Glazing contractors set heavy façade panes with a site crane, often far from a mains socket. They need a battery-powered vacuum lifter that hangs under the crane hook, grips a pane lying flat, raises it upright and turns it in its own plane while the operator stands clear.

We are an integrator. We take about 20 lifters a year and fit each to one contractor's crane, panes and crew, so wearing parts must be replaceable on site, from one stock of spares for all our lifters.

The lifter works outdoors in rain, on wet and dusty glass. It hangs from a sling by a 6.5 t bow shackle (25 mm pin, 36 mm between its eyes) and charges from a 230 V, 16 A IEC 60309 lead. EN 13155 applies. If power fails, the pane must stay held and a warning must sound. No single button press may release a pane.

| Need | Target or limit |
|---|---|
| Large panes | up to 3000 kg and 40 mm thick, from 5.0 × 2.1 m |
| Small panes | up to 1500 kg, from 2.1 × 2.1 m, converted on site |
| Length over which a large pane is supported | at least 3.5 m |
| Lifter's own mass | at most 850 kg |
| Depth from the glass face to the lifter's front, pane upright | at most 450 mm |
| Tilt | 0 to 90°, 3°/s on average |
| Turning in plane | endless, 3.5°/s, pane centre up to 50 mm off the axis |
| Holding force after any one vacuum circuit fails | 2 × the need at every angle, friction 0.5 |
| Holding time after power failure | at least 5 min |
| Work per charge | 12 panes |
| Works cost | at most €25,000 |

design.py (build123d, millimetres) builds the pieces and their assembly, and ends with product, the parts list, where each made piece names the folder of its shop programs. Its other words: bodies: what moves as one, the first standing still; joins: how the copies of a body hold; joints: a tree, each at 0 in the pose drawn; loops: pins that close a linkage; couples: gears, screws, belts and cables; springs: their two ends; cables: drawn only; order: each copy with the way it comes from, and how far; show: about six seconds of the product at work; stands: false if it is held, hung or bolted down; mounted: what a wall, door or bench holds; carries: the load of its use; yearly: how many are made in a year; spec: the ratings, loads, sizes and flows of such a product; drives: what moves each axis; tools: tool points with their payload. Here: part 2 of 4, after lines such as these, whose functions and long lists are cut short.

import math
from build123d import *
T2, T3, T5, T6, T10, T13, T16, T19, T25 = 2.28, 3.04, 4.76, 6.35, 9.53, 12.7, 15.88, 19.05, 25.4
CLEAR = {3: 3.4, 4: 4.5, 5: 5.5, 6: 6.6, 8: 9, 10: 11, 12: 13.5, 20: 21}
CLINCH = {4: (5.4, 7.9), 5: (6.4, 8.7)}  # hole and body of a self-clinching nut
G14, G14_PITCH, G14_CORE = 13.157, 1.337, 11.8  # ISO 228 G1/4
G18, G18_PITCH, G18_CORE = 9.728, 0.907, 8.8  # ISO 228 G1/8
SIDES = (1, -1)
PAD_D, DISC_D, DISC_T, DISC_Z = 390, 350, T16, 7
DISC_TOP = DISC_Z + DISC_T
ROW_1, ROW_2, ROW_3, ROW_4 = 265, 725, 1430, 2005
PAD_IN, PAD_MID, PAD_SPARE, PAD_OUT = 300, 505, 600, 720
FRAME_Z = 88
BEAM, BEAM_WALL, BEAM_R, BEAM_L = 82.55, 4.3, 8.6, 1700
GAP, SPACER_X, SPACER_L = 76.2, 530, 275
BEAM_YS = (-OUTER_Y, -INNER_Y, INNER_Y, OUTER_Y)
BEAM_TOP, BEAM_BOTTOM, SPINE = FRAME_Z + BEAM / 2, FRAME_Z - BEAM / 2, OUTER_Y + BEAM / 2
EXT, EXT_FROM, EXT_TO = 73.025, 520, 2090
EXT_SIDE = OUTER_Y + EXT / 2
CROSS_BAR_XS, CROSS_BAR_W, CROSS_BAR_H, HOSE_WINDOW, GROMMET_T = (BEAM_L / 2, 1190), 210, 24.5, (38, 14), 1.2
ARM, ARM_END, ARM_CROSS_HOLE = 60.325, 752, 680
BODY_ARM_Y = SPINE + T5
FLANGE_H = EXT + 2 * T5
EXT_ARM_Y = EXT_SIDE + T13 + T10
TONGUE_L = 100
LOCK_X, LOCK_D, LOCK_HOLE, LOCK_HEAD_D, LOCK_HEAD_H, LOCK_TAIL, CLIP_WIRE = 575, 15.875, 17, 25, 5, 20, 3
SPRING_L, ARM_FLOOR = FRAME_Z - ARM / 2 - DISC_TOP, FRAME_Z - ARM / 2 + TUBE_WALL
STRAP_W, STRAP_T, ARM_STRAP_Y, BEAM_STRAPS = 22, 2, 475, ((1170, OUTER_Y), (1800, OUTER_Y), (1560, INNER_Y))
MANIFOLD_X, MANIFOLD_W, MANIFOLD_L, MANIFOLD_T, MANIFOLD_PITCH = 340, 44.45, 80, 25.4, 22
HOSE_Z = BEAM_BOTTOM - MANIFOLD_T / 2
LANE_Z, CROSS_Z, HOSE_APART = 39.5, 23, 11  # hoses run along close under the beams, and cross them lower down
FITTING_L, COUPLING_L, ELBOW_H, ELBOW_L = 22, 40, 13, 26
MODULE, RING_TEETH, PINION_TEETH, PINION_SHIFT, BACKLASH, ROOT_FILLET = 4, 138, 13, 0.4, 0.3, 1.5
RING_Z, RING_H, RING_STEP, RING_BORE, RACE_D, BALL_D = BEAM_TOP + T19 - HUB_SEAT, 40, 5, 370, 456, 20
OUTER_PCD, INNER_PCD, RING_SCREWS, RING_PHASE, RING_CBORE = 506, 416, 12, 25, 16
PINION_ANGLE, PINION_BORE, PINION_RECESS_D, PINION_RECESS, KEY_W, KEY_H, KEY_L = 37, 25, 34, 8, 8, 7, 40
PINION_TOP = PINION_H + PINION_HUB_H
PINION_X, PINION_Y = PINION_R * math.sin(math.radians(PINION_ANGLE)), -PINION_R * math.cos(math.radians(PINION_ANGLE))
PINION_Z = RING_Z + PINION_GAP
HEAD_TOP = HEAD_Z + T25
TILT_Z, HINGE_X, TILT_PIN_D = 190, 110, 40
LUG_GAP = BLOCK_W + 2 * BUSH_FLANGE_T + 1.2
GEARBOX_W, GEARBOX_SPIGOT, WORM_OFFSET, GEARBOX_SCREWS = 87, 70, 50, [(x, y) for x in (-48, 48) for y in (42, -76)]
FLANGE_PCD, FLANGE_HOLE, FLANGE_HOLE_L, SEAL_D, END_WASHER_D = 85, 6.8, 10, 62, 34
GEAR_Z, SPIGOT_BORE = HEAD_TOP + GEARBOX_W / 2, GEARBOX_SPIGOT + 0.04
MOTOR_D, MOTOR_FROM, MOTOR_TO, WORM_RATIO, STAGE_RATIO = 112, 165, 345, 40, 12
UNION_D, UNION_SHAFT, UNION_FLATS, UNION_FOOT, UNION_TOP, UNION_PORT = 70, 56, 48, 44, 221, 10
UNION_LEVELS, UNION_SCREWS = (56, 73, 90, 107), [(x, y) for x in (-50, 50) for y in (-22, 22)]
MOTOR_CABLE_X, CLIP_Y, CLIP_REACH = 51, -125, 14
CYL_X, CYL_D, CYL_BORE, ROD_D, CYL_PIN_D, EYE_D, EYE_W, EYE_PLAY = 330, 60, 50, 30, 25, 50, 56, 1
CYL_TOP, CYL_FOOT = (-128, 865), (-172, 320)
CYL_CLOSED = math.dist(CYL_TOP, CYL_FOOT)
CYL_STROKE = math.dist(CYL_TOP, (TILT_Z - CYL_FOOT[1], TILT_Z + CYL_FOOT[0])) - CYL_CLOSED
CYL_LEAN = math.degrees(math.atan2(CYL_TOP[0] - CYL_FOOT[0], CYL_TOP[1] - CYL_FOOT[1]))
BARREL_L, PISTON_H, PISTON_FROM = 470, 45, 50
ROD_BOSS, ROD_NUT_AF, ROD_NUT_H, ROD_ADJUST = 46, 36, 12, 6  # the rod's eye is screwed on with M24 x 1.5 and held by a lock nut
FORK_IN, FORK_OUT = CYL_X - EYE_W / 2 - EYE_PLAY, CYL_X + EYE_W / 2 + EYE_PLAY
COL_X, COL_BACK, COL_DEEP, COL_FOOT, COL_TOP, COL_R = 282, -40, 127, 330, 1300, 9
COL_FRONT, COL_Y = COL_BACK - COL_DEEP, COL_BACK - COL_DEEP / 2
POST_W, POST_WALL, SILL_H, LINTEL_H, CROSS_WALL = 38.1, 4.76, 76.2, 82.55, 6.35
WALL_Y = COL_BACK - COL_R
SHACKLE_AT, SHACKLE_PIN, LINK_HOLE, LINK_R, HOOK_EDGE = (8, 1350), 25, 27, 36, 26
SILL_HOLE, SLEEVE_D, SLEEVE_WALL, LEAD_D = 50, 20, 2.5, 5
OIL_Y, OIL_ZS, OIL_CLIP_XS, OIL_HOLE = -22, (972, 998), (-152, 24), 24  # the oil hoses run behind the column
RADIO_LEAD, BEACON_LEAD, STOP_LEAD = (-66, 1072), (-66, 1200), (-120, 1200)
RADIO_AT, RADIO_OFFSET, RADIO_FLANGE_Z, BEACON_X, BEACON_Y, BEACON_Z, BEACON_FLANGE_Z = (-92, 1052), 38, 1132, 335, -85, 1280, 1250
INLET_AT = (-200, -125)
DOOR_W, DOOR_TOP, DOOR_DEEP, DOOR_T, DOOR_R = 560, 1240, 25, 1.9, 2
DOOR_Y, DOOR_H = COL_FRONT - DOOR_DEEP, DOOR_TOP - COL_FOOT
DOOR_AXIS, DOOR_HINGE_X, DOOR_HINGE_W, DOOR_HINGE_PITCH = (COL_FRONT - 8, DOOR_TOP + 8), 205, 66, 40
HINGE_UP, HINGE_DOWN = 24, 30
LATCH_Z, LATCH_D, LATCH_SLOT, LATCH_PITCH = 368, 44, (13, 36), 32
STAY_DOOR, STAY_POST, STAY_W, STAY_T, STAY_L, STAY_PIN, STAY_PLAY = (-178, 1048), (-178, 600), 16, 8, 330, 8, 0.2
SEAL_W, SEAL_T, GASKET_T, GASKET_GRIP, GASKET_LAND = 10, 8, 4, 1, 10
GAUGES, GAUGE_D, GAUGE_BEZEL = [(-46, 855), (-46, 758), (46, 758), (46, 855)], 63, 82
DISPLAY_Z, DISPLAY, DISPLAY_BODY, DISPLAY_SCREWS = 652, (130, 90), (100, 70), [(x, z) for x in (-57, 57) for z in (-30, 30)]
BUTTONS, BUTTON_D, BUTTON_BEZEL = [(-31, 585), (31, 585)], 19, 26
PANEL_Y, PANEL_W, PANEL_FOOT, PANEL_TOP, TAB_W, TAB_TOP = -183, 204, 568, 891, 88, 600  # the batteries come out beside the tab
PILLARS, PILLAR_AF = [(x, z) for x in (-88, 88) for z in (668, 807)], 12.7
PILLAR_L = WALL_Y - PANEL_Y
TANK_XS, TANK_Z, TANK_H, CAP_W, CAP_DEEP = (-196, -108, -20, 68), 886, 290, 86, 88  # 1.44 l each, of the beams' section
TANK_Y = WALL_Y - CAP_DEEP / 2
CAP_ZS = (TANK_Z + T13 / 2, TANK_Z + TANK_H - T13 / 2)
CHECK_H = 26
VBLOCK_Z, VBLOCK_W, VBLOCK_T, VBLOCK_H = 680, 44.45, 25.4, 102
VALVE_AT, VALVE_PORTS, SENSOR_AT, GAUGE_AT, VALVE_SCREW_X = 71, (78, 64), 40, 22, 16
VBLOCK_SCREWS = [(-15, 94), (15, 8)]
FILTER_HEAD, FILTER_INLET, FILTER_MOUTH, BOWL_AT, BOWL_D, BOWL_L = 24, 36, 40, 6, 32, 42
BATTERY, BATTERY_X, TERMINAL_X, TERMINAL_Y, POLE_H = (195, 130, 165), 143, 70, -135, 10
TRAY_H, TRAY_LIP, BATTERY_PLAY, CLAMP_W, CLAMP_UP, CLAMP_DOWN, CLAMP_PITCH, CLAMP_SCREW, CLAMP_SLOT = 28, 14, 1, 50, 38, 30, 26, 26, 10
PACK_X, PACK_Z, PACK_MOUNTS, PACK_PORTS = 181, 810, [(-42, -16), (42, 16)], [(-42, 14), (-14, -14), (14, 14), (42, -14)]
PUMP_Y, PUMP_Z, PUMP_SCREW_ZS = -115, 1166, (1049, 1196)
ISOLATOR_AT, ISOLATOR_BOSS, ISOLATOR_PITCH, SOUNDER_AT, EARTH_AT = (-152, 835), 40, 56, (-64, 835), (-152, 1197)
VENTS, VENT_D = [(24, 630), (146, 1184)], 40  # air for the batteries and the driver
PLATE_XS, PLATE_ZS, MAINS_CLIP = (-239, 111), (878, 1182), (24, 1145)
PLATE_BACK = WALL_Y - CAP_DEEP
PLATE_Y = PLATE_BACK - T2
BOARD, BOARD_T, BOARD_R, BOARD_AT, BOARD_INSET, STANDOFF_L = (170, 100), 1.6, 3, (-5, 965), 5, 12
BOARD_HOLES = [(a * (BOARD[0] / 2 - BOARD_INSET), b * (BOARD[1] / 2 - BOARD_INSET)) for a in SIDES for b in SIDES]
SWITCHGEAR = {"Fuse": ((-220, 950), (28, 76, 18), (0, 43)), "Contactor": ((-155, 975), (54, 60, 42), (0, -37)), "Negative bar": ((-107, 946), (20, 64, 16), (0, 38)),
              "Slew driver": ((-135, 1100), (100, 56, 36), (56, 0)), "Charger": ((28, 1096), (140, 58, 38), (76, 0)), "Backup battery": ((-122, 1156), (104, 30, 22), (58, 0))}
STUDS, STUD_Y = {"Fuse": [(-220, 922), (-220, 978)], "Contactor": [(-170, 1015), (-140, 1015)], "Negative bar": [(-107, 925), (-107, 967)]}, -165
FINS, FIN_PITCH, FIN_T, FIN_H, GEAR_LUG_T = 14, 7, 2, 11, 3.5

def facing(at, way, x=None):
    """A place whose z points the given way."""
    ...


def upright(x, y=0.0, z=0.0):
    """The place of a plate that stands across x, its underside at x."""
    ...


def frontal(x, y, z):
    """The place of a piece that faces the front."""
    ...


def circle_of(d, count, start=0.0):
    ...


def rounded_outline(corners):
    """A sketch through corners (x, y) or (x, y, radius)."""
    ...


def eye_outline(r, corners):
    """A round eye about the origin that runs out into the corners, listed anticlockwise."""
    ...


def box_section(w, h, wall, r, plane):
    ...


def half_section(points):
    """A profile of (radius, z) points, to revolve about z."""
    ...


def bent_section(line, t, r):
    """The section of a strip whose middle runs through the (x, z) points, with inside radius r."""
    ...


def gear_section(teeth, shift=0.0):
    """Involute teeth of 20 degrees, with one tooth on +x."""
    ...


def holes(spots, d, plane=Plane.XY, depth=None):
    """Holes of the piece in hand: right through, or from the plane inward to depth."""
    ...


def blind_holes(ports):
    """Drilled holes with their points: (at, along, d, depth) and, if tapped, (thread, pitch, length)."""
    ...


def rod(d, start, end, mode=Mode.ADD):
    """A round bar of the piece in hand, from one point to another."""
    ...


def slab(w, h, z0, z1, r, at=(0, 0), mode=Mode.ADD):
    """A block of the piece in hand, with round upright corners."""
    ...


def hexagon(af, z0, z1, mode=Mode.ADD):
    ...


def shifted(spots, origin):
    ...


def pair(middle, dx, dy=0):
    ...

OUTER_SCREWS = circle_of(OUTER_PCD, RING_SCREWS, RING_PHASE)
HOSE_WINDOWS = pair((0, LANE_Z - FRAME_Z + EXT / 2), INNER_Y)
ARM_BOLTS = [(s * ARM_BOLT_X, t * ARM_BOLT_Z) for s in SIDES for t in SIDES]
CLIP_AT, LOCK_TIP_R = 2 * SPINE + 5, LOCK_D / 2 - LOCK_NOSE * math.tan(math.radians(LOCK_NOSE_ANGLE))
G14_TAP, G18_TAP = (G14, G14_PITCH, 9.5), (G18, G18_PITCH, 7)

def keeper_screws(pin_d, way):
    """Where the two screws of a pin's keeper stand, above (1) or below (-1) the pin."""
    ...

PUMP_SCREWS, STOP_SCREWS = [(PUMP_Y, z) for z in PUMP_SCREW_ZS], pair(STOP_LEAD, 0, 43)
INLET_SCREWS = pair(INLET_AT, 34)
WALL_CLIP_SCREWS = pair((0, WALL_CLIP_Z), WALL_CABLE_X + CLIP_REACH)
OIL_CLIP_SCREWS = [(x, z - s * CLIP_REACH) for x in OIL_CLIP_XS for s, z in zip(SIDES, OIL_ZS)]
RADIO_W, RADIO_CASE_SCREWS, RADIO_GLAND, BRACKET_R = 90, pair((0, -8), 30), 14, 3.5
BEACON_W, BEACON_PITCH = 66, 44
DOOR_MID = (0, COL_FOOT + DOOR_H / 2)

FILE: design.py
def make_window_gasket():
    """Foam on the inside of the door that closes round each instrument's bezel."""
    wide, high = GAUGES[3][0] + GAUGE_BEZEL / 2 + GASKET_LAND, GAUGES[3][1] + GAUGE_BEZEL / 2 + GASKET_LAND
    narrow, waist, low = DISPLAY[0] / 2 + GASKET_LAND, GAUGES[2][1] - GAUGE_BEZEL / 2 - GASKET_LAND, BUTTONS[0][1] - BUTTON_BEZEL / 2 - GASKET_LAND
    half = [(narrow, low, 10), (narrow, waist, 5), (wide, waist, 10), (wide, high, 10)]
    with BuildPart() as gasket:
        extrude(rounded_outline([(s * x, z - DOOR_MID[1], r) for s in SIDES for x, z, r in half[::s]]), GASKET_T)
        for d, spots in ((GAUGE_BEZEL - 2 * GASKET_GRIP, GAUGES), (BUTTON_BEZEL - 2 * GASKET_GRIP, BUTTONS), (12, [p for p in PILLARS if p[1] > waist])):
            holes(shifted(spots, DOOR_MID), d)
        slab(DISPLAY[0] - 2 * GASKET_GRIP, DISPLAY[1] - 2 * GASKET_GRIP, 0, GASKET_T, 7, (0, DISPLAY_Z - DOOR_MID[1]), Mode.SUBTRACT)
    return gasket.part


def make_stay_lug():
    back = COL_FRONT - STAY_POST[0]
    with BuildPart() as lug:
        extrude(eye_outline(STAY_W / 2, [(back, -15), (back, 15)]), T5)
        holes([(0, 0)], CLEAR[5])
    return lug.part


PIVOT_L, PIVOT_HEAD_D, PIVOT_HEAD_H = STAY_T + 2 * STAY_PLAY, 12, 2
PIVOT_PROFILE = [(STAY_PIN / 2 - 0.4, 0), (STAY_PIN / 2 - 0.05, 0.35), (STAY_PIN / 2 - 0.05, PIVOT_L), (PIVOT_HEAD_D / 2, PIVOT_L), (PIVOT_HEAD_D / 2, PIVOT_L + PIVOT_HEAD_H)]


def make_stay_pivot():
    with BuildPart() as pivot:
        revolve(half_section([(0, 0), *PIVOT_PROFILE, (0, PIVOT_L + PIVOT_HEAD_H)]), Axis.Z)
        holes([(0, 0)], 5)
    return pivot.part


# ---- Inside the cabinet

def make_tank_tube():
    with BuildPart() as tube:
        extrude(box_section(BEAM, BEAM, BEAM_WALL, BEAM_R, Plane.XY), TANK_H - 2 * T13)
    return tube.part


CAP_HOLES = [((0, s * CAP_DEEP / 2, T13 / 2), (0, -s, 0), 5, 15, (6, 1, 11)) for s in SIDES]


def make_tank_cap():
    with BuildPart() as cap:
        slab(CAP_W, CAP_DEEP, 0, T13, 10)
        holes([(0, 0)], G14)
        blind_holes(CAP_HOLES)
    return cap.part


# The block lies on its back: y is up and z is the front. The tank's passage comes from above, the pads' from below, and the valve bridges the two.
VBLOCK_PORTS = [((0, VBLOCK_H, VBLOCK_T / 2), (0, -1, 0), G14_CORE, 13, G14_TAP), ((0, VBLOCK_H, VBLOCK_T / 2), (0, -1, 0), 8, VBLOCK_H - VALVE_PORTS[0] + 3),
                ((0, 0, VBLOCK_T / 2), (0, 1, 0), G14_CORE, 13, G14_TAP), ((0, 0, VBLOCK_T / 2), (0, 1, 0), 8, VALVE_PORTS[1] + 3),
                *[((0, y, VBLOCK_T), (0, 0, -1), 5, VBLOCK_T / 2) for y in VALVE_PORTS],
                ((0, SENSOR_AT, VBLOCK_T), (0, 0, -1), G18_CORE, VBLOCK_T / 2, G18_TAP), ((0, GAUGE_AT, VBLOCK_T), (0, 0, -1), 4.2, VBLOCK_T / 2, (5, 0.8, 7)),
                *[((s * VALVE_SCREW_X, VALVE_AT, VBLOCK_T), (0, 0, -1), 3.3, 13, (4, 0.7, 10)) for s in SIDES], *[((x, y, 0), (0, 0, 1), 4.2, 15, (5, 0.8, 12)) for x, y in VBLOCK_SCREWS]]


def make_valve_block():
    with BuildPart() as block:
        Box(VBLOCK_W, VBLOCK_H, VBLOCK_T, align=(Align.CENTER, Align.MIN, Align.MIN))
        blind_holes(VBLOCK_PORTS)
    return block.part


TRAY_HALF, TRAY_DEEP, SHEET_R = BATTERY[0] / 2 + BATTERY_PLAY + T2 / 2, BATTERY[1] + BATTERY_PLAY + T2 / 2, 2.5
TRAY_BACK, TRAY_BEND = 3, SHEET_R + T2 / 2
TRAY_LINE = [(-TRAY_HALF, TRAY_H), (-TRAY_HALF, T2 / 2), (TRAY_HALF, T2 / 2), (TRAY_HALF, TRAY_H)]
LIP_LINE = [(TRAY_BACK, T2 / 2), (TRAY_DEEP, T2 / 2), (TRAY_DEEP, TRAY_LIP)]
CLAMP_LINE = [(T2 / 2, CLAMP_UP), (T2 / 2, T2 / 2), (TRAY_DEEP, T2 / 2), (TRAY_DEEP, -CLAMP_DOWN)]


def make_battery_tray():
    """Two sides, and a low lip in front that the battery is lifted over."""
    with BuildPart() as tray:
        extrude(Pos(0, -TRAY_BACK) * bent_section(TRAY_LINE, T2, SHEET_R), TRAY_DEEP - TRAY_BEND - TRAY_BACK, dir=(0, -1, 0))
        extrude(Rot(0, 0, -90) * bent_section(LIP_LINE, T2, SHEET_R), TRAY_HALF - TRAY_BEND, both=True)
    return tray.part


def make_battery_clamp():
    with BuildPart() as clamp:
        extrude(bent_section(CLAMP_LINE, T2, SHEET_R), CLAMP_W / 2, both=True)
        with BuildSketch(Plane.YZ):
            with Locations(*pair((0, CLAMP_SCREW), CLAMP_PITCH / 2)):
                SlotOverall(CLAMP_SLOT, CLEAR[5], rotation=90)  # set down onto the battery
        extrude(amount=T2, mode=Mode.SUBTRACT)
    return clamp.part


PLATE_MID = (sum(PLATE_XS) / 2, sum(PLATE_ZS) / 2)
PLATE_SCREWS = [(x, z) for x in (TANK_XS[0], TANK_XS[-1]) for z in CAP_ZS]
GEAR_SCREWS = [p for at, size, step in SWITCHGEAR.values() for p in pair(at, *step)]
STANDOFFS = [(BOARD_AT[0] + x, BOARD_AT[1] + z) for x, z in BOARD_HOLES]


def make_electrics_plate():
    with BuildPart() as plate:
        slab(PLATE_XS[1] - PLATE_XS[0], PLATE_ZS[1] - PLATE_ZS[0], 0, T2, 6)
        for d, spots in ((CLEAR[6], PLATE_SCREWS), (CLINCH[4][0], GEAR_SCREWS), (CLINCH[5][0], [MAINS_CLIP]), (4.2, STANDOFFS)):
            holes(shifted(spots, PLATE_MID), d)
    return plate.part


PANEL_MID = (0, (PANEL_FOOT + PANEL_TOP) / 2)
DISPLAY_MOUNTS = [(x, DISPLAY_Z + z) for x, z in DISPLAY_SCREWS]


def make_instrument_panel():
    half = [(TAB_W / 2, PANEL_FOOT, 8), (TAB_W / 2, TAB_TOP, 3), (PANEL_W / 2, TAB_TOP, 8), (PANEL_W / 2, PANEL_TOP, 8)]
    with BuildPart() as panel:
        extrude(rounded_outline([(s * x, z - PANEL_MID[1], r) for s in SIDES for x, z, r in half[::s]]), T2)
        for d, spots in ((GAUGE_D + 1.4, GAUGES), (BUTTON_D + 0.3, BUTTONS), (CLEAR[6], PILLARS), (CLINCH[4][0], DISPLAY_MOUNTS)):
            holes(shifted(spots, PANEL_MID), d)
        slab(DISPLAY_BODY[0] + 1, DISPLAY_BODY[1] + 1, 0, T2, 3, (0, DISPLAY_Z - PANEL_MID[1]), Mode.SUBTRACT)
    return panel.part


PILLAR_HOLES = [((0, 0, z), (0, 0, way), 5, 16, (6, 1, 12)) for z, way in ((0, 1), (PILLAR_L, -1))]


def make_panel_pillar():
    with BuildPart() as pillar:
        hexagon(PILLAR_AF, 0, PILLAR_L)
        blind_holes(PILLAR_HOLES)
    return pillar.part


def make_controller_board():
    with BuildPart() as board:
        slab(*BOARD, 0, BOARD_T, BOARD_R)
        holes(BOARD_HOLES, 3.2)
    return board.part


# ---- Standard parts

SOCKET_HEAD, BUTTON_HEAD, HEX_HEAD = {3: 5.5, 4: 7, 5: 8.5, 6: 10, 8: 13, 12: 18}, {4: 7.6, 5: 9.5, 6: 10.5, 8: 14}, {5: (8, 3.5), 10: (16, 6.4), 20: (30, 12.5)}
KEY_AF = {3: 2.5, 4: 3, 5: 4, 6: 5, 8: 6, 12: 10}


def make_screw(standard, d, length):
    shank = [(0, -length), (d / 2 - 0.5, -length), (d / 2, 0.5 - length), (d / 2, 0)]
    with BuildPart() as screw:
        if standard == "ISO4762":
            r = SOCKET_HEAD[d] / 2
            revolve(half_section([*shank, (r, 0), (r, 0.9 * d), (r - 0.09 * d, d), (0, d)]), Axis.Z)
            hexagon(KEY_AF[d], 0.45 * d, d, Mode.SUBTRACT)
        elif standard == "ISO7380":
            r, h = BUTTON_HEAD[d] / 2, 0.55 * d
            revolve(half_section([*shank, (r, 0), (r, 0.15 * h), (0.78 * r, 0.66 * h, 0.5 * d), (0.42 * r, h), (0, h)]), Axis.Z)
            hexagon(0.62 * d, 0.4 * h, h, Mode.SUBTRACT)
        elif standard in ("ISO4017", "ISO4014"):
            revolve(half_section([*shank, (0, 0)]), Axis.Z)
            hexagon(HEX_HEAD[d][0], 0, HEX_HEAD[d][1])
        else:
            revolve(half_section([*shank, (0, 0)]), Axis.Z)
            hexagon(d / 2, -length / 2, 0, Mode.SUBTRACT)
    return screw.part


def make_nut(d, af, high, collar=0.0):
    with BuildPart() as nut:
        hexagon(af, 0, high)
        if collar:
            rod(0.9 * af, (0, 0, high), (0, 0, high + collar))
        holes([(0, 0)], d)
    return nut.part


def make_ring(outside, bore, high):
    with BuildPart() as ring:
        rod(outside, (0, 0, 0), (0, 0, high))
        holes([(0, 0)], bore)
    return ring.part


def make_turned(profile):
    with BuildPart() as piece:
        revolve(half_section(profile), Axis.Z)
    return piece.part


def make_clinch_nut(d):
    shank, body = (size / 2 for size in CLINCH[d])
    return make_turned([(d / 2, -0.9), (shank, -0.9), (shank, 0), (body, 0), (body, 2), (d / 2, 2)])


def make_sleeve(d, length, wall, lead=None):
    """A flanged rubber sleeve that guards a hole; its barb catches behind the tube's first wall, and its membrane closes round a lead."""
    bore, rim = d / 2 - SLEEVE_WALL, d / 2 + SLEEVE_WALL
    mouth = [(lead / 2, 1.5), (lead / 2, 0), (bore, 0)] if lead else [(bore, 1.5)]
    return make_turned([(bore, -length), (d / 2, -length), (d / 2, -wall - 4), (d / 2 + 0.7, -wall - 0.2), (d / 2, -wall - 0.2), (d / 2, 0), (rim, 0), (rim, 1.5), *mouth])


def make_hose_grommet():
    """It lines a cross bar's window; its flange lies on the outer side, away from the stop face."""
    with BuildPart() as grommet:
        for more, z, high, mode in ((0, 0, T5, Mode.ADD), (3, T5, GROMMET_T, Mode.ADD), (-2 * GROMMET_T, 0, T5 + GROMMET_T, Mode.SUBTRACT)):
            with BuildSketch(Plane.XY.offset(z)):
                SlotOverall(HOSE_WINDOW[0] + more, HOSE_WINDOW[1] + more)
            extrude(amount=high, mode=mode)
    return grommet.part


def make_vent():
    """A hood whose only opening looks down, behind a labyrinth and a gauze."""
    with BuildPart() as vent:
        revolve(half_section([(16, -10), (VENT_D / 2, -10), (VENT_D / 2, 0), (27, 0), (27, 18, 5), (0, 18), (0, 14), (16, 14)]), Axis.Z)
        slab(24, 30, 4, 12, 1, (0, -15), Mode.SUBTRACT)
    return vent.part


def make_grease_nipple():
    with BuildPart() as nipple:  # DIN 71412 A
        revolve(half_section([(0, -5.5), (3, -5.5), (3, 3), (2.2, 4), (3.25, 6), (1.8, 8), (0, 8)]), Axis.Z)
        hexagon(7, 0, 3)
    return nipple.part


def make_key():
    with BuildPart() as key:  # DIN 6885 A
        with BuildSketch(Plane.YZ):
            SlotOverall(KEY_L, KEY_W, rotation=90)
        extrude(amount=KEY_H)
    return key.part


def make_spring_clip():
    beside = (LOCK_D + CLIP_WIRE) / 2
    with BuildPart() as clip:
        with BuildLine(Plane.XZ):
            FilletPolyline((0, -22), (0, 30), (16, 30), (16, 16), (beside, 8), (beside, -4), (7.5, -10), (14, -22), radius=5)
        with BuildSketch(Plane.XY.offset(-22)):
            Circle(CLIP_WIRE / 2)
        sweep()
    return clip.part


def make_strap(loop):
    """A band round the polygon."""
    with BuildPart() as strap:
        with BuildSketch():
            add(inside := rounded_outline(loop))
            offset(amount=STRAP_T)
            add(inside, mode=Mode.SUBTRACT)
        extrude(amount=STRAP_W / 2, both=True)
    return strap.part


HOSE_D, HOSE_BESIDE = 10, ARM / 2 + 5.5
ARM_LOOP = [(ARM / 2, -ARM / 2, 6), (ARM / 2, ARM / 2, 6), (-ARM / 2, ARM / 2, 5), (-HOSE_BESIDE - 6.5, 0, 5), (-ARM / 2, -ARM / 2, 5)]
BEAM_LOOP = [(EXT / 2, LANE_Z - FRAME_Z - 5.5, 8), (EXT / 2, EXT / 2, 7), (-EXT / 2, EXT / 2, 7), (-EXT / 2, LANE_Z - FRAME_Z - 5.5, 8)]
CYL_HOSE_Y, CYL_STRAP_AT = CYL_D / 2 + 18, 175
CYL_LOOP = [(CYL_D / 2, -CYL_D / 2, CYL_D / 2 - 0.1), (CYL_D / 2, 20, 20), (8, CYL_HOSE_Y + 6, 6), (-8, CYL_HOSE_Y + 6, 6), (-CYL_D / 2, 20, 20), (-CYL_D / 2, -CYL_D / 2, CYL_D / 2 - 0.1)]


def make_fitting(d=G14, thread=9, af=17, length=FITTING_L, bore=7.5):
    """A straight push-in fitting or, longer, a self-closing coupling."""
    with BuildPart() as fitting:
        rod(d, (0, 0, -thread), (0, 0, 0))
        hexagon(af, 0, 6)
        rod(af - 1, (0, 0, 6), (0, 0, length - 3))
        rod(af - 3, (0, 0, length - 3), (0, 0, length))
        holes([(0, 0)], bore)
    return fitting.part


def make_elbow(high=ELBOW_H, tee=False):
    """A push-in elbow or tee; with a higher neck, a check valve."""
    with BuildPart() as elbow:
        rod(G14, (0, 0, -9), (0, 0, 0))
        hexagon(17, 0, high - 9)
        rod(15, (0, 0, high - 9), (0, 0, high + 9))
        rod(16, (-ELBOW_L * tee, 0, high), (ELBOW_L, 0, high))
        rod(7.5, (0, 0, -9), (0, 0, high + 2), Mode.SUBTRACT)
        rod(7, (-ELBOW_L * tee, 0, high), (ELBOW_L, 0, high), Mode.SUBTRACT)
    return elbow.part


OIL_ELBOW_H, OIL_ELBOW_L, NIPPLE_D, NIPPLE_L, HOSE_END_L = OIL_Y - WALL_Y, 42, 12, 10, 32


def make_hose_elbow():
    with BuildPart() as elbow:
        rod(G14, (0, 0, -9), (0, 0, 0))
        hexagon(17, 0, 14)
        rod(14, (0, 0, 14), (0, 0, OIL_ELBOW_H + 7))
        rod(9, (0, 0, OIL_ELBOW_H), (16, 0, OIL_ELBOW_H))
        rod(14, (16, 0, OIL_ELBOW_H), (OIL_ELBOW_L, 0, OIL_ELBOW_H))
    return elbow.part


def make_hose_end():
    """Swivel nut and crimped ferrule; z = 0 is the cone that it seals on."""
    with BuildPart() as ferrule:
        hexagon(14, -NIPPLE_L, 4)
        rod(9, (0, 0, 4), (0, 0, 8))
        rod(14, (0, 0, 8), (0, 0, HOSE_END_L))
        holes([(0, 0)], NIPPLE_D, Plane.XY, NIPPLE_L)
    return ferrule.part


def make_cable_clip():
    with BuildPart() as clip:
        with BuildSketch(Plane.XZ):
            with Locations((CLIP_REACH, 11)):
                Circle(7)
            with Locations((-7, 0)):
                Rectangle(CLIP_REACH + 7, 2, align=Align.MIN)
            with Locations((CLIP_REACH - 3, 0)):
                Rectangle(3, 6, align=Align.MIN)
            with Locations((CLIP_REACH, 11)):
                Circle(5.3, mode=Mode.SUBTRACT)
        extrude(amount=7, both=True)
        holes([(0, 0)], CLEAR[5])
    return clip.part


# ---- Bought units of the two axes

BALL_Z = (RING_H + RING_STEP) / 2


def make_ring_gear():
    with BuildPart() as ring:
        extrude(gear_section(RING_TEETH), RING_H)
        holes([(0, 0)], RACE_D + 1)
        with Locations((0, 0, BALL_Z)):
            Torus(RACE_D / 2, BALL_D / 2 + 0.05, mode=Mode.SUBTRACT)
        holes(OUTER_SCREWS, CLEAR[12])
        holes(OUTER_SCREWS, 20, Plane.XY.offset(RING_H), RING_CBORE)
    return ring.part


def make_inner_ring():
    with BuildPart() as ring:
        rod(RACE_D - 1, (0, 0, RING_STEP), (0, 0, RING_STEP + RING_H))
        with Locations((0, 0, BALL_Z)):
            Torus(RACE_D / 2, BALL_D / 2)  # the row of balls
        holes([(0, 0)], RING_BORE)
        holes(circle_of(INNER_PCD, RING_SCREWS), 12, Plane.XY.offset(RING_STEP + RING_H), 30)
    return ring.part


WHEEL_D, WHEEL_W, HUB_OD, WORM_D, SPINDLE_D = 80, 24, 40, 19, 15
SHAFT_SHOULDER = PINION_Z + PINION_TOP - GEAR_Z
SHAFT_END = PINION_Z + PINION_RECESS + 0.5 - GEAR_Z
KEY_Z, KEY_X = (SHAFT_SHOULDER + SHAFT_END) / 2, PINION_BORE / 2 - 4


def make_gearbox():
    half = GEARBOX_W / 2
    with BuildPart() as case:
        for z in (-half, half - 8):
            slab(120, 142, z, z + 8, 12, (0, -17))
        rod(104, (0, 0, -half), (0, 0, half))
        rod(GEARBOX_SPIGOT, (0, 0, -half - 3), (0, 0, half + 3))
        rod(56, (-60, -WORM_OFFSET, 0), (60, -WORM_OFFSET, 0))
        for x, y in GEARBOX_SCREWS:
            rod(19, (x, y, -half), (x, y, half))
        for x in (-24, 0, 24):
            slab(4, 36, -half, half, 1, (x, -66))
        for s in SIDES:
            slab(5, 112, -half, half, 1, (s * 48, -17))
        rod(WHEEL_D + 4, (0, 0, -WHEEL_W / 2 - 0.2), (0, 0, WHEEL_W / 2 + 0.2), Mode.SUBTRACT)
        rod(WORM_D + 5, (-26.2, -WORM_OFFSET, 0), (26.2, -WORM_OFFSET, 0), Mode.SUBTRACT)
        rod(SPINDLE_D + 0.1, (-52, -WORM_OFFSET, 0), (60, -WORM_OFFSET, 0), Mode.SUBTRACT)
        holes([(0, 0)], HUB_OD + 0.1)
        holes(GEARBOX_SCREWS, 8.5)
        for face in (Plane.XY.offset(half), -Plane.XY.offset(-half)):
            holes(circle_of(FLANGE_PCD, 4, 45), FLANGE_HOLE, face, FLANGE_HOLE_L)
            holes([(0, 0)], SEAL_D, face.offset(3), 1.5)
    return case.part


def make_worm_wheel():
    top, hub, wheel = GEARBOX_W / 2 + 3, HUB_OD / 2, WHEEL_D / 2
    with BuildPart() as shaft:
        revolve(half_section([(0, SHAFT_END), (PINION_BORE / 2 - 0.51, SHAFT_END), (PINION_BORE / 2 - 0.01, SHAFT_END + 0.5), (PINION_BORE / 2 - 0.01, SHAFT_SHOULDER), (17, SHAFT_SHOULDER), (17, -top), (hub, -top),
                              (hub, -WHEEL_W / 2), (wheel, -WHEEL_W / 2), (wheel, WHEEL_W / 2), (hub, WHEEL_W / 2), (hub, top), (0, top)]), Axis.Z)
        rod(END_WASHER_D, (0, 0, top), (0, 0, top + 3))  # washer and screw that hold the shaft in the wheel
        hexagon(HEX_HEAD[10][0], top + 3, top + 3 + HEX_HEAD[10][1])
        add(Pos(KEY_X, 0, KEY_Z) * make_key(), mode=Mode.SUBTRACT)
        holes([(0, 0)], 8, -Plane.XY.offset(SHAFT_END), 18)
    return shaft.part


def make_worm_shaft():
    spindle, worm = SPINDLE_D / 2, WORM_D / 2
    return make_turned([(0, -50), (spindle, -50), (spindle, -26), (worm, -26), (worm, 26), (spindle, 26), (spindle, 96), (28, 96), (28, 128), (7, 128), (7, 106), (0, 106)])


LEAD_R, LEAD_AT = 45, 137


def make_planet_stage():
    with BuildPart() as case:
        revolve(half_section([(SPINDLE_D / 2 + 0.05, 60), (40, 60), (40, 71), (26, 71), (26, 84), (36, 84), (36, 134), (27, 140), (27, 153), (MOTOR_D / 2, 153), (MOTOR_D / 2, MOTOR_FROM),
                              (7, MOTOR_FROM), (7, 130), (29, 130), (29, 95), (SPINDLE_D / 2 + 0.05, 95)]), Axis.Z)
        rod(15, (LEAD_R, 0, LEAD_AT), (LEAD_R, 0, 153))
    return case.part


BRUSH_AT, BRUSH_D = MOTOR_TO - 50, 34


def make_slew_motor():
    r, back = MOTOR_D / 2, MOTOR_TO
    with BuildPart() as case:
        revolve(half_section([(6.05, MOTOR_FROM), (r - 3, MOTOR_FROM), (r - 3, MOTOR_FROM + 12), (r, MOTOR_FROM + 12), (r, MOTOR_FROM + 24), (r - 3, MOTOR_FROM + 24), (r - 3, back - 72), (r, back - 72), (r, back, 7),
                              (20, back), (20, back - 5), (44, back - 5), (44, back - 30), (6.05, back - 30), (6.05, back - 38), (35.5, back - 38), (35.5, MOTOR_FROM + 14), (6.05, MOTOR_FROM + 14)]), Axis.Z)
        for s in SIDES:
            rod(BRUSH_D, (0, s * (r - 6), BRUSH_AT), (0, s * r, BRUSH_AT), Mode.SUBTRACT)
    return case.part


def make_armature():
    back = MOTOR_TO
    return make_turned([(0, 108), (6, 108), (6, MOTOR_FROM + 14.2), (10, MOTOR_FROM + 14.2), (10, MOTOR_FROM + 22), (35, MOTOR_FROM + 22), (35, back - 66), (18, back - 66), (18, back - 38.2), (6, back - 38.2),
                        (6, back - 27), (36, back - 27), (36, back - 23), (0, back - 23)])


def make_slew_brake():
    back = MOTOR_TO
    return make_turned([(0, back - 22.7), (44, back - 22.7), (44, back - 5), (20, back - 5), (20, back + 2, 1.5), (0, back + 2)])


def eye_tube(z):
    rod(EYE_D, (-EYE_W / 2, 0, z), (EYE_W / 2, 0, z))


CYL_PORT_AT, CYL_PORT_X, CYL_BLOCK_TO = 62, 12, 120


def make_cylinder_barrel():
    """Its eye at the origin, the barrel below, the counterbalance valve at the back."""
    r, bore, end = CYL_D / 2, CYL_BORE / 2, -PISTON_FROM - PISTON_H - CYL_STROKE
    with BuildPart() as barrel:
        revolve(half_section([(0, -14), (16, -14), (16, -29), (r, -34), (r, 40 - BARREL_L), (r + 3, 40 - BARREL_L), (r + 3, -BARREL_L, 3), (ROD_D / 2 + 0.03, -BARREL_L), (ROD_D / 2 + 0.03, end),
                              (bore + 0.03, end), (bore + 0.03, -PISTON_FROM), (0, -PISTON_FROM)]), Axis.Z)
        eye_tube(0)
        slab(46, 34, -CYL_BLOCK_TO, -CYL_PORT_AT - 14, 3, (0, r + 14))
        for s in SIDES:
            rod(NIPPLE_D, (s * CYL_PORT_X, CYL_HOSE_Y, -CYL_PORT_AT - 14), (s * CYL_PORT_X, CYL_HOSE_Y, -CYL_PORT_AT))
        slab(22, 32, 46 - BARREL_L, 72 - BARREL_L, 3, (0, r + 13))
        holes([(0, 0)], CYL_PIN_D, Plane.YZ)
    return barrel.part


def make_cylinder_rod():
    low, piston = -CYL_CLOSED, -PISTON_FROM - PISTON_H
    with BuildPart() as ram:
        revolve(half_section([(0, low + 14), (19, low + 14), (19, low + ROD_BOSS), (ROD_D / 2, low + ROD_BOSS), (ROD_D / 2, piston), (CYL_BORE / 2, piston), (CYL_BORE / 2, -PISTON_FROM), (0, -PISTON_FROM)]), Axis.Z)
        hexagon(ROD_NUT_AF, low + ROD_BOSS, low + ROD_BOSS + ROD_NUT_H)
        eye_tube(low)
        holes([(0, low)], CYL_PIN_D, Plane.YZ)
    return ram.part


UNION_STUB, UNION_NECK = UNION_D / 2 + 18, 12


def make_union_housing():
    with BuildPart() as housing:
        rod(UNION_D, (0, 0, UNION_FOOT), (0, 0, BEAM_TOP))
        slab(124, UNION_D + 2, BEAM_TOP - 10, BEAM_TOP, 8)
        for z in UNION_LEVELS:
            rod(15, (-UNION_STUB, 0, z), (UNION_STUB, 0, z))
        rod(UNION_SHAFT + 0.06, (0, 0, UNION_FOOT + 4), (0, 0, BEAM_TOP), Mode.SUBTRACT)
        rod(UNION_SHAFT + 6.4, (0, 0, BEAM_TOP - 9.2), (0, 0, BEAM_TOP - 3.8), Mode.SUBTRACT)
        holes(UNION_SCREWS, CLEAR[8], Plane.XY.offset(BEAM_TOP), 10)
    return housing.part


UNION_PORTS = [(-UNION_PORT, -UNION_PORT), (-UNION_PORT, UNION_PORT), (UNION_PORT, UNION_PORT), (UNION_PORT, -UNION_PORT)]

def make_union_shaft():
    with BuildPart() as shaft:
        rod(UNION_SHAFT, (0, 0, UNION_FOOT + 4.2), (0, 0, UNION_TOP))
        rod(UNION_SHAFT + 6, (0, 0, BEAM_TOP - 9), (0, 0, BEAM_TOP - 4))
        for s in SIDES:
            slab(20, UNION_SHAFT, HEAD_TOP - 6, UNION_TOP, 1, (s * (UNION_FLATS / 2 + 10), 0), Mode.SUBTRACT)
        for x, y in UNION_PORTS:
            rod(15, (x, y, UNION_TOP), (x, y, UNION_TOP + UNION_NECK))
    return shaft.part


JAW, BOW_D, BOW_R, BOW_UP, SHACKLE_EYE, SHACKLE_PITCH = 36, 22, 40, 66, 52, 3  # 6.5 t bow shackle


def make_shackle():
    leg = JAW / 2 + BOW_D / 2
    with BuildPart() as bow:
        with BuildLine(Plane.XZ):
            ThreePointArc((-leg, BOW_UP - math.sqrt(BOW_R ** 2 - leg ** 2)), (0, BOW_UP + BOW_R), (leg, BOW_UP - math.sqrt(BOW_R ** 2 - leg ** 2)))
        path = bow.pending_edges[0]
        with BuildSketch(Plane(path @ 0, z_dir=path % 0)):
            Circle(BOW_D / 2 - 0.3)
        sweep()
        for s in SIDES:
            rod(SHACKLE_EYE, (s * JAW / 2, 0, 0), (s * (JAW / 2 + BOW_D), 0, 0))
            rod(BOW_D - 1, (s * leg, 0, 15), (s * leg, 0, BOW_UP - math.sqrt(BOW_R ** 2 - leg ** 2)))
            with Locations((s * leg, 0, BOW_UP - math.sqrt(BOW_R ** 2 - leg ** 2))):
                Sphere(BOW_D / 2)
        holes([(0, 0)], SHACKLE_PIN, Plane.YZ)
    return bow.part


def make_shackle_pin():
    """Screwed into the far eye until its collar seats on the near one."""
    half = JAW / 2 + BOW_D
    with BuildPart() as pin:
        rod(SHACKLE_PIN, (0, 0, -half), (0, 0, half))
        rod(40, (0, 0, half), (0, 0, half + 8))
        slab(32, 11, half + 8, half + 36, 4)
        holes([(0, half + 22)], 12, Plane.XZ)
    return pin.part


# ---- Bought parts of the cabinet

POLES, MAIN_FUSE, MAIN_FUSE_H = pair((0, TERMINAL_Y - WALL_Y), TERMINAL_X), 22, 30


def make_battery():
    w, deep, h = BATTERY
    with BuildPart() as battery:
        Box(w, deep, h, align=(Align.CENTER, Align.MAX, Align.MIN))
        fillet(battery.edges(), 4)
        for spot in POLES:
            rod(16, (*spot, h), (*spot, h + POLE_H))
        holes(POLES, 6, Plane.XY.offset(h + POLE_H), POLE_H)
    return battery.part


def make_main_fuse():
    with BuildPart() as fuse:
        slab(MAIN_FUSE, 2 * MAIN_FUSE, 0, MAIN_FUSE_H, 3, (0, -MAIN_FUSE / 2))
        rod(6, (0, 0, 0), (0, 0, -8))
    return fuse.part


PACK_DEEP, PACK_MOTOR_Y, PACK_STUD_X, PACK_STUD_Z, PACK_PLUG = 122, -80, 13, 130, (-46, -108)


def make_power_pack():
    """Its back, with the four ports, at y = 0: manifold in the middle, oil tank below, motor and solenoid valve above."""
    with BuildPart() as pack:
        slab(112, PACK_DEEP, -30, 30, 4, (0, -PACK_DEEP / 2))
        revolve(Pos(0, -68) * half_section([(0, -170), (50, -170, 14), (50, -30), (0, -30)]), Axis((0, -68, 0), (0, 0, 1)))
        revolve(Pos(10, PACK_MOTOR_Y) * half_section([(0, 30), (40, 30), (40, 172, 8), (0, 172)]), Axis((10, PACK_MOTOR_Y, 0), (0, 0, 1)))
        slab(20, 62, 30, 72, 3, (PACK_PLUG[0], -88))
        for s in SIDES:
            rod(12, (10 + s * PACK_STUD_X, PACK_MOTOR_Y - 30, PACK_STUD_Z), (10 + s * PACK_STUD_X, PACK_MOTOR_Y - 54, PACK_STUD_Z))
        for d, deep, spots in ((8, 18, PACK_MOUNTS), (G14, 12, PACK_PORTS)):
            for x, z in spots:
                rod(d, (x, 0, z), (x, -deep, z), Mode.SUBTRACT)
    return pack.part


PUMP_HEAD, PUMP_AXIS_X = 60, -35
LINE_Z = TANK_Z + TANK_H + CHECK_H


def make_vacuum_pump():
    """Its foot at x = 0, its inlet at z = 0."""
    low, high = (z - PUMP_Z for z in PUMP_SCREW_ZS)
    with BuildPart() as pump:
        slab(5, 64, low - 8, high + 8, 1, (-2.5, 0))
        slab(PUMP_HEAD - 3, 76, -28, 20, 6, (-PUMP_HEAD / 2 - 1.5, 0))
        rod(58, (PUMP_AXIS_X, 0, low + 12), (PUMP_AXIS_X, 0, -28))
        holes([(0, low), (0, high)], CLEAR[4], Plane.YZ)
        rod(G14, (-PUMP_HEAD, TANK_Y - PUMP_Y, 0), (12 - PUMP_HEAD, TANK_Y - PUMP_Y, 0), Mode.SUBTRACT)
    return pump.part


def make_vacuum_filter():
    """It hangs under its valve block, z down; air from the pads comes in beside the bowl and leaves its water and grit there."""
    floor = FILTER_HEAD + BOWL_L
    with BuildPart() as trap:
        rod(G14, (0, 0, -9), (0, 0, 0))
        slab(22, FILTER_INLET + 22, 0, FILTER_HEAD, 4, (0, FILTER_INLET / 2))
        rod(BOWL_D, (0, BOWL_AT, FILTER_HEAD), (0, BOWL_AT, floor))
        rod(16, (0, FILTER_INLET, FILTER_HEAD), (0, FILTER_INLET, FILTER_MOUTH))
        rod(BOWL_D - 6, (0, BOWL_AT, FILTER_HEAD + 2), (0, BOWL_AT, floor - 3), Mode.SUBTRACT)
        for a, b in (((0, 0, -9), (0, 0, floor - 4)), ((0, FILTER_INLET, FILTER_MOUTH), (0, FILTER_INLET, 8)), ((0, FILTER_INLET + 4, 12), (0, 8, 12)), ((0, 12, 8), (0, 12, floor - 4))):
            rod(7.5, a, b, Mode.SUBTRACT)
    return trap.part


VALVE_H, VALVE_PLUG = 52, (26, 40)


def make_grip_valve():
    with BuildPart() as valve:
        slab(42, 30, 0, 22, 2)
        slab(22, 30, 22, VALVE_H, 3)
        rod(14, (0, 15, VALVE_PLUG[1]), (0, VALVE_PLUG[0], VALVE_PLUG[1]))
        holes(pair((0, 0), VALVE_SCREW_X), CLEAR[4])
        for y in VALVE_PORTS:
            rod(5, (0, y - VALVE_AT, 0), (0, y - VALVE_AT, 12), Mode.SUBTRACT)
        slab(8, 22, 8, 16, 2, mode=Mode.SUBTRACT)  # the seat, open without power
    return valve.part


SENSOR_L = 44


def make_vacuum_sensor():
    with BuildPart() as sensor:
        rod(G18, (0, 0, -6.5), (0, 0, 0))
        hexagon(17, 0, 8)
        rod(17, (0, 0, 8), (0, 0, SENSOR_L - 10))
        rod(10, (0, 0, SENSOR_L - 10), (0, 0, SENSOR_L))
    return sensor.part


GAUGE_FACE, GAUGE_BACK, GAUGE_STUB, GAUGE_DROP = 12, -25, -36, 16


def make_gauge():
    r, dial = GAUGE_D / 2, GAUGE_D / 2 - 4
    with BuildPart() as gauge:
        revolve(half_section([(0, GAUGE_BACK), (r - 1, GAUGE_BACK), (r - 1, -12), (r + 0.5, -12), (r + 0.5, 0), (GAUGE_BEZEL / 2, 0), (GAUGE_BEZEL / 2, GAUGE_FACE - 3), (dial + 3, GAUGE_FACE + 2), (dial, GAUGE_FACE + 2),
                              (dial, GAUGE_FACE - 3), (0, GAUGE_FACE - 3)]), Axis.Z)
        rod(12, (0, 0, GAUGE_BACK), (0, 0, GAUGE_STUB - 6))
        rod(10, (0, 0, GAUGE_STUB), (0, -GAUGE_DROP, GAUGE_STUB))
    return gauge.part


def make_gauge_dial():
    with BuildPart() as dial:
        rod(GAUGE_D - 8, (0, 0, 0), (0, 0, 2))
        with Locations((0, 0, 2)):
            with PolarLocations(GAUGE_D / 2 - 9, 11, -45, 270, endpoint=True):
                Box(6, 1.2, 0.8, mode=Mode.SUBTRACT)
        extrude(Plane.XY.offset(2) * Rot(0, 0, 40) * rounded_outline([(-7, -2), (21, -0.5), (21, 0.5), (-7, 2)]), 1.5)
    return dial.part


DISPLAY_H, DISPLAY_BACK, SCREEN = 10, -20, (62, 24, 16)


def make_display():
    with BuildPart() as display:
        slab(*DISPLAY, 0, DISPLAY_H, 8)
        slab(*DISPLAY_BODY, DISPLAY_BACK, 0, 4)
        slab(*SCREEN[:2], DISPLAY_H - 2, DISPLAY_H, 2, (0, SCREEN[2]), Mode.SUBTRACT)
        holes(DISPLAY_SCREWS, CLEAR[4])
    return display.part


def make_block(w, h, t, r):
    with BuildPart() as block:
        slab(w, h, 0, t, r)
    return block.part


def make_switchgear(name):
    """A case with two lugs; fuse, contactor and bar have two studs each, the driver has cooling fins."""
    at, (w, h, t), step = SWITCHGEAR[name]
    with BuildPart() as case:
        slab(w, h, 0, t, 3)
        slab(2 * abs(step[0]) + 12, 2 * abs(step[1]) + 12, 0, GEAR_LUG_T, 3)
        holes(pair((0, 0), *step), CLEAR[4])
        if name == "Slew driver":
            with Locations((0, 0, t)), GridLocations(FIN_PITCH, 0, FINS, 1):
                Box(FIN_T, h, FIN_H, align=(Align.CENTER, Align.CENTER, Align.MIN))
        for x, z in shifted(STUDS.get(name, ()), at):
            rod(12, (x, h / 2, PLATE_Y - STUD_Y), (x, z, PLATE_Y - STUD_Y)) if z > h / 2 else rod(12, (x, z, t), (x, z, PLATE_Y - STUD_Y + 7))
    return case.part


ISOLATOR_STUD_X, ISOLATOR_H, BOSS_DEEP = 14, 44, 15


def make_isolator():
    with BuildPart() as switch:
        slab(56, 70, 0, ISOLATOR_H, 6)
        rod(ISOLATOR_BOSS, (0, 0, 0), (0, 0, -12))
        slab(38, 9, -26, -12, 4)
        for s in SIDES:
            rod(12, (s * ISOLATOR_STUD_X, 0, ISOLATOR_H), (s * ISOLATOR_STUD_X, 0, ISOLATOR_H + 16))
        holes(pair((0, 0), 0, ISOLATOR_PITCH / 2), 5, -Plane.XY, BOSS_DEEP)
    return switch.part


RADIO_CASE, RADIO_LID = (128, 84, 50), 16


def make_receiver():
    w, h, t = RADIO_CASE
    with BuildPart() as case:
        slab(w, h, 0, t, 12)
        for spot in shifted([RADIO_LEAD], RADIO_AT):
            rod(RADIO_GLAND, (*spot, 0), (*spot, -RADIO_GLAND))
        holes(RADIO_CASE_SCREWS, 5, Plane.XY.offset(BOSS_DEEP), BOSS_DEEP)
    return case.part


def make_receiver_lid():
    with BuildPart() as lid:
        slab(RADIO_CASE[0] + 4, RADIO_CASE[1] + 4, 0, RADIO_LID, 14)
        fillet(lid.edges().group_by(Axis.Z)[-1], 5)
    return lid.part


BEACON_D, BEACON_BASE, STOP_H = 62, 26, 50


def make_beacon_base():
    with BuildPart() as base:
        rod(BEACON_D, (0, 0, 0), (0, 0, BEACON_BASE))
        holes(pair((0, 0), 0, BEACON_PITCH / 2), 5, -Plane.XY, BOSS_DEEP)
    return base.part


def make_stop_box():
    with BuildPart() as box:
        slab(68, 68, 0, STOP_H, 8)
        slab(16, 100, 0, 4, 4)
        holes(shifted(STOP_SCREWS, STOP_LEAD), CLEAR[4])
    return box.part


INLET_H, INLET_D = 44, 46  # IEC 60309, 16 A


def make_inlet():
    with BuildPart() as inlet:
        slab(82, 56, 0, 5, 6)
        slab(50, 52, 5, INLET_H, 8)
        rod(INLET_D, (0, 24, INLET_H), (0, -28, INLET_H))
        holes(shifted(INLET_SCREWS, INLET_AT), CLEAR[5])
    return inlet.part


KNUCKLE_D, LEAF_T = 12, 3


def make_fixed_leaf():
    """The hinge's axis is x; this leaf lies on the lintel."""
    back = COL_FRONT - DOOR_AXIS[0]
    with BuildPart() as leaf:
        extrude(Plane.YZ * rounded_outline([(0, 0), (back, 0), (back, HINGE_UP + 9), (back - LEAF_T, HINGE_UP + 9), (back - LEAF_T, 8), (0, 5)]), DOOR_HINGE_W / 2, both=True)
        rod(KNUCKLE_D, (-DOOR_HINGE_W / 2, 0, 0), (DOOR_HINGE_W / 2, 0, 0))
        rod(KNUCKLE_D + 1, (-15.2, 0, 0), (15.2, 0, 0), Mode.SUBTRACT)
        rod(6, (-16, 0, 0), (16, 0, 0))
        holes(pair((0, HINGE_UP), DOOR_HINGE_PITCH / 2), CLEAR[5], Plane.XZ)
    return leaf.part


def make_door_leaf():
    front, top = DOOR_Y - DOOR_AXIS[0], DOOR_TOP - DOOR_AXIS[1]
    with BuildPart() as leaf:
        extrude(Plane.YZ * rounded_outline([(-KNUCKLE_D / 2 - 0.5, top), (-KNUCKLE_D / 2 - 0.5, top + LEAF_T), (front - LEAF_T, top + LEAF_T, 5), (front - LEAF_T, -HINGE_DOWN - 9), (front, -HINGE_DOWN - 9), (front, top, 2)]), DOOR_HINGE_W / 2, both=True)
        extrude(Plane.YZ * rounded_outline([(-9, top + 1), (-2, top + 1), (0, 0), (-9, top + LEAF_T + 1)]), 15, both=True)
        rod(KNUCKLE_D, (-15, 0, 0), (15, 0, 0))
        holes([(0, 0)], 6, Plane.YZ)
        holes(pair((0, -HINGE_DOWN), DOOR_HINGE_PITCH / 2), CLEAR[5], Plane.XZ)
    return leaf.part


STAY_CLOSED, STAY_CRANK, STAY_SHOE = math.dist(STAY_DOOR, STAY_POST), 11, (30, 50)
STAY_STROKE = math.dist((DOOR_AXIS[0] + STAY_DOOR[1] - DOOR_AXIS[1], DOOR_AXIS[1] - STAY_DOOR[0] + DOOR_AXIS[0]), STAY_POST) - STAY_CLOSED


def stay_eye(x, z, reach):
    with BuildSketch(Plane.YZ.offset(x)) as sketch:
        with Locations((0, z + reach / 2)):
            SlotCenterToCenter(abs(reach), STAY_W, rotation=90)
        with Locations((0, z)):
            Circle(STAY_PIN / 2, mode=Mode.SUBTRACT)
    extrude(sketch.sketch, STAY_T / 2, both=True)


def make_stay_channel():
    with BuildPart() as channel:
        stay_eye(0, 0, -16)
        slab(STAY_T, STAY_W, -STAY_L, -16, 1)
        slab(6.1, 14.1, -STAY_SHOE[1] - STAY_STROKE, -STAY_SHOE[0], 0.5, mode=Mode.SUBTRACT)
        slab(4.1, 12.1, -STAY_L, -STAY_SHOE[1], 0.5, mode=Mode.SUBTRACT)
    return channel.part


def make_stay_slider():
    with BuildPart() as slider:
        slab(6, 14, -STAY_SHOE[1], -STAY_SHOE[0], 0.5)
        slab(4, 12, 20 - STAY_CLOSED, -STAY_SHOE[1], 0.5)
        slab(STAY_CRANK, 12, 20 - STAY_CLOSED, 38 - STAY_CLOSED, 0.5, (STAY_CRANK / 2, 0))
        stay_eye(STAY_CRANK, -STAY_CLOSED, 32)
    return slider.part


LATCH_REACH = DOOR_DEEP + CROSS_WALL  # set at fitting, so that the door is drawn onto its seal


def make_latch_housing():
    with BuildPart() as housing:
        revolve(half_section([(4.05, -14), (6, -14), (6, 0), (LATCH_D / 2, 0), (LATCH_D / 2, 4, 1), (4.05, 4)]), Axis.Z)
        holes(pair((0, 0), LATCH_PITCH / 2), CLEAR[4])
    return housing.part


def make_latch_spindle():
    with BuildPart() as spindle:
        rod(8, (0, 0, -LATCH_REACH), (0, 0, 4.1))
        slab(30, 9, -LATCH_REACH - 3, -LATCH_REACH, 3)
        rod(11, (0, 0, -18), (0, 0, -14.1))
        rod(16, (0, 0, 4.1), (0, 0, 5))
        slab(7, 23, 4.5, 10, 3)
    return spindle.part


# ---- Where the copies stand

UP, DOWN, FRONT, BACK = (0, 0, 1), (0, 0, -1), (0, -1, 0), (0, 1, 0)
QUARTERS = [(s, t) for s in SIDES for t in SIDES]
BODY_ROOTS, EXT_ROOTS = ([(s * row, t) for s in SIDES for row in rows for t in SIDES] for rows in ((ROW_1, ROW_2), (ROW_3, ROW_4)))
# For each end of the frame, the four circuits in the order of the beams that their manifolds lie under; each has three pads there.
CIRCUITS = {1: {"black": [(ROW_2, -PAD_IN), (ROW_4, -PAD_OUT), (ROW_3, PAD_OUT)], "red": [(ROW_1, PAD_MID), (ROW_2, PAD_IN), (ROW_3, -PAD_OUT)],
                "white": [(ROW_3, PAD_IN), (ROW_2, PAD_OUT), (ROW_2, -PAD_OUT)], "blue": [(ROW_3, -PAD_IN), (ROW_4, PAD_OUT), (ROW_1, -PAD_MID)]},
            -1: {"white": [(ROW_2, -PAD_OUT), (ROW_4, -PAD_OUT), (ROW_3, PAD_OUT)], "blue": [(ROW_1, PAD_MID), (ROW_2, PAD_IN), (ROW_3, -PAD_OUT)],
                 "black": [(ROW_3, PAD_IN), (ROW_2, PAD_OUT), (ROW_1, -PAD_MID)], "red": [(ROW_3, -PAD_IN), (ROW_4, PAD_OUT), (ROW_2, -PAD_IN)]}}
COLOURS = {"blue": "#2f5f9e", "white": "#d8d8d4", "black": "#1c1c1c", "red": "#c4202c"}
PADS = [(s * x, y, colour, beam + (k - 1) * MANIFOLD_PITCH) for s in SIDES for beam, (colour, pads) in zip(BEAM_YS, CIRCUITS[s].items()) for k, (x, y) in enumerate(pads)]
sign = lambda v: 1 if v > 0 else -1


def pad_port(x, y):
    """The angle at which a pad's port stands, and the one at which its elbow points."""
    if x == ROW_3 and abs(y) == PAD_OUT:
        return sign(y) * 65, sign(y) * 160
    port = 90 + 90 * sign(x) * (1 if abs(y) == PAD_OUT else -1)
    if abs(y) == PAD_IN:  # these discs reach under the beams, so their hoses leave another way
        return port, port if abs(x) == ROW_3 else 90 * sign(y)
    return port, -90 * sign(y)


def across(side, x, t):
    """The lower x of a plate that lies from x to x + t on that side."""
    return x if side > 0 else -x - t


def outward(x, y, t):
    return Pos(x, t * y, FRAME_Z) * Rot(0, 0, 90 * t)


def sideways(side, x, y, z, up=1):
    """The place of a piece whose z points to that side, and whose y points up or down."""
    return facing((x, y, z), (side, 0, 0), (0, side * up, 0))


def on_edge(side, x, y, z, t):
    """The place of a rib that runs out from x on that side, with y as its middle."""
    return facing((side * x, y + side * t / 2, z), (0, -side, 0), (side, 0, 0))


def pinion_turn(side):
    """The angle that brings a pinion's teeth into the ring's gaps."""
    bearing = side * PINION_ANGLE - 90
    return bearing + 180 + (180 + bearing * RING_TEETH) / PINION_TEETH


end = lambda s: Rot(0, 0, 90 - 90 * s)
front_of = lambda spots, y: [frontal(x, y, z) for x, z in spots]
behind_wall = lambda spots: [facing((x, WALL_Y + T3, z), BACK) for x, z in spots]
above = lambda spots, z: [Pos(x, y, z) for x, y in spots]
CROSS_BARS = [end(s) * upright(x, 0, FRAME_Z - EXT / 2) for s in SIDES for x in CROSS_BAR_XS]
PAD_PLACES = [Pos(x, y) * Rot(0, 0, pad_port(x, y)[0]) for x, y, *_ in PADS]
MANIFOLDS = [Pos(s * MANIFOLD_X, y, HOSE_Z) * end(s) for s in SIDES for y in BEAM_YS]
DRIVE_AXES = [facing((s * PINION_X, PINION_Y - WORM_OFFSET, GEAR_Z), (s, 0, 0), UP) for s in SIDES]
WHEELS = [Pos(s * PINION_X, PINION_Y, GEAR_Z) * Rot(0, 0, pinion_turn(s)) for s in SIDES]
CYLINDERS = [Pos(s * CYL_X, *CYL_TOP) * Rot(-CYL_LEAN, 0, 0) for s in SIDES]
LUG_FACE, FORK_FACE = HINGE_X - LUG_GAP / 2 - T16, FORK_OUT + T13
# Each kept pin: the side that its keeper faces, its place, its diameter, and whether the keeper is above it
KEPT = [*[(-s, (s * LUG_FACE, 0, TILT_Z), TILT_PIN_D, 1) for s in SIDES], *[(s, (s * FORK_FACE, *spot), CYL_PIN_D, way) for spot, way in ((CYL_TOP, 1), (CYL_FOOT, -1)) for s in SIDES]]
KEEPERS = [sideways(s, x, y, z + keeper_screws(d, way)[0][1], way) for s, (x, y, z), d, way in KEPT]
VBLOCKS = front_of([(x, VBLOCK_Z) for x in TANK_XS], WALL_Y)
PANEL_FACE = PANEL_Y - T2
RADIO_X = COL_X + RADIO_OFFSET
BOARD_Y = PLATE_BACK - STANDOFF_L
STAY_X = DOOR_T - DOOR_W / 2 + PIVOT_L / 2
STAY_LUG_X = STAY_X + STAY_CRANK - PIVOT_L / 2 - T5
OIL_CLIPS = [facing((x, WALL_Y + T3, z), BACK, UP if z < OIL_ZS[0] else DOWN) for x, z in OIL_CLIP_SCREWS]
CLIPS = [*(p * end(-s) for s, p in zip(SIDES, front_of(WALL_CLIP_SCREWS, WALL_Y))), *OIL_CLIPS]
DOOR_HINGES = [Pos(s * DOOR_HINGE_X, *DOOR_AXIS) for s in SIDES]
GAUGE_NAMES = [f"{colour.capitalize()} gauge" for colour in COLOURS]

at = {
    "Body beam": [Pos(0, y, FRAME_Z) for y in BEAM_YS],
    "Beam spacer": [end(s) * Pos(SPACER_X, 0, FRAME_Z) for s in SIDES],
    "Hub plate": [Pos(0, 0, BEAM_TOP)],
    "Arm shoe": [outward(x, SPINE, t) for x, t in BODY_ROOTS],
    "Single arm": [outward(s * ROW_1, BODY_ARM_Y, t) for s, t in QUARTERS],
    "Double arm": [outward(s * ROW_2, BODY_ARM_Y, t) for s, t in QUARTERS],
    "Extension beam": [Pos(s * EXT_FROM, y, FRAME_Z) * end(s) for s in SIDES for y in BEAM_YS],
    "Cross bar": CROSS_BARS,
    "Hose grommet": [p * Pos(*spot) for p in CROSS_BARS for spot in HOSE_WINDOWS],
    "Row plate": [Pos(x, 0, FRAME_Z + across(t, EXT / 2, T5)) for x, t in EXT_ROOTS],
    "Arm seat": [facing((x, t * EXT_SIDE, FRAME_Z), (0, t, 0), (1, 0, 0)) for x, t in EXT_ROOTS],
    "Arm flange": [facing((x, t * (EXT_SIDE + T13), FRAME_Z), (0, t, 0), (1, 0, 0)) for x, t in EXT_ROOTS],
    "Arm tongue": [Pos(x, t * (EXT_ARM_Y - TONGUE_L / 2 - T10 / 2), FRAME_Z + FLANGE_H / 2) for x, t in EXT_ROOTS],
    "Extension arm": [outward(s * ROW_3, EXT_ARM_Y, t) for s, t in QUARTERS],
    "End arm": [outward(s * ROW_4, EXT_ARM_Y, t) for s, t in QUARTERS],
    "Arm bolt": [facing((x + dx, t * EXT_ARM_Y, FRAME_Z + dz), (0, t, 0), UP) for x, t in EXT_ROOTS for dx, dz in ARM_BOLTS],
    "Lock pin": [facing((s * LOCK_X, -SPINE, FRAME_Z), BACK, UP) for s in SIDES],
    "Spring clip": [Pos(s * LOCK_X, CLIP_AT - SPINE, FRAME_Z) for s in SIDES],
    "Pad disc": [p * Pos(0, 0, DISC_Z) for p in PAD_PLACES],
    "Pad rubber": PAD_PLACES,
    "Pad stem": [p * Pos(0, 0, DISC_TOP) for p in PAD_PLACES],
    "Pad spring": [p * Pos(0, 0, DISC_TOP) for p in PAD_PLACES],
    "Load spring": [p * Pos(0, 0, ARM_FLOOR) for p in PAD_PLACES],
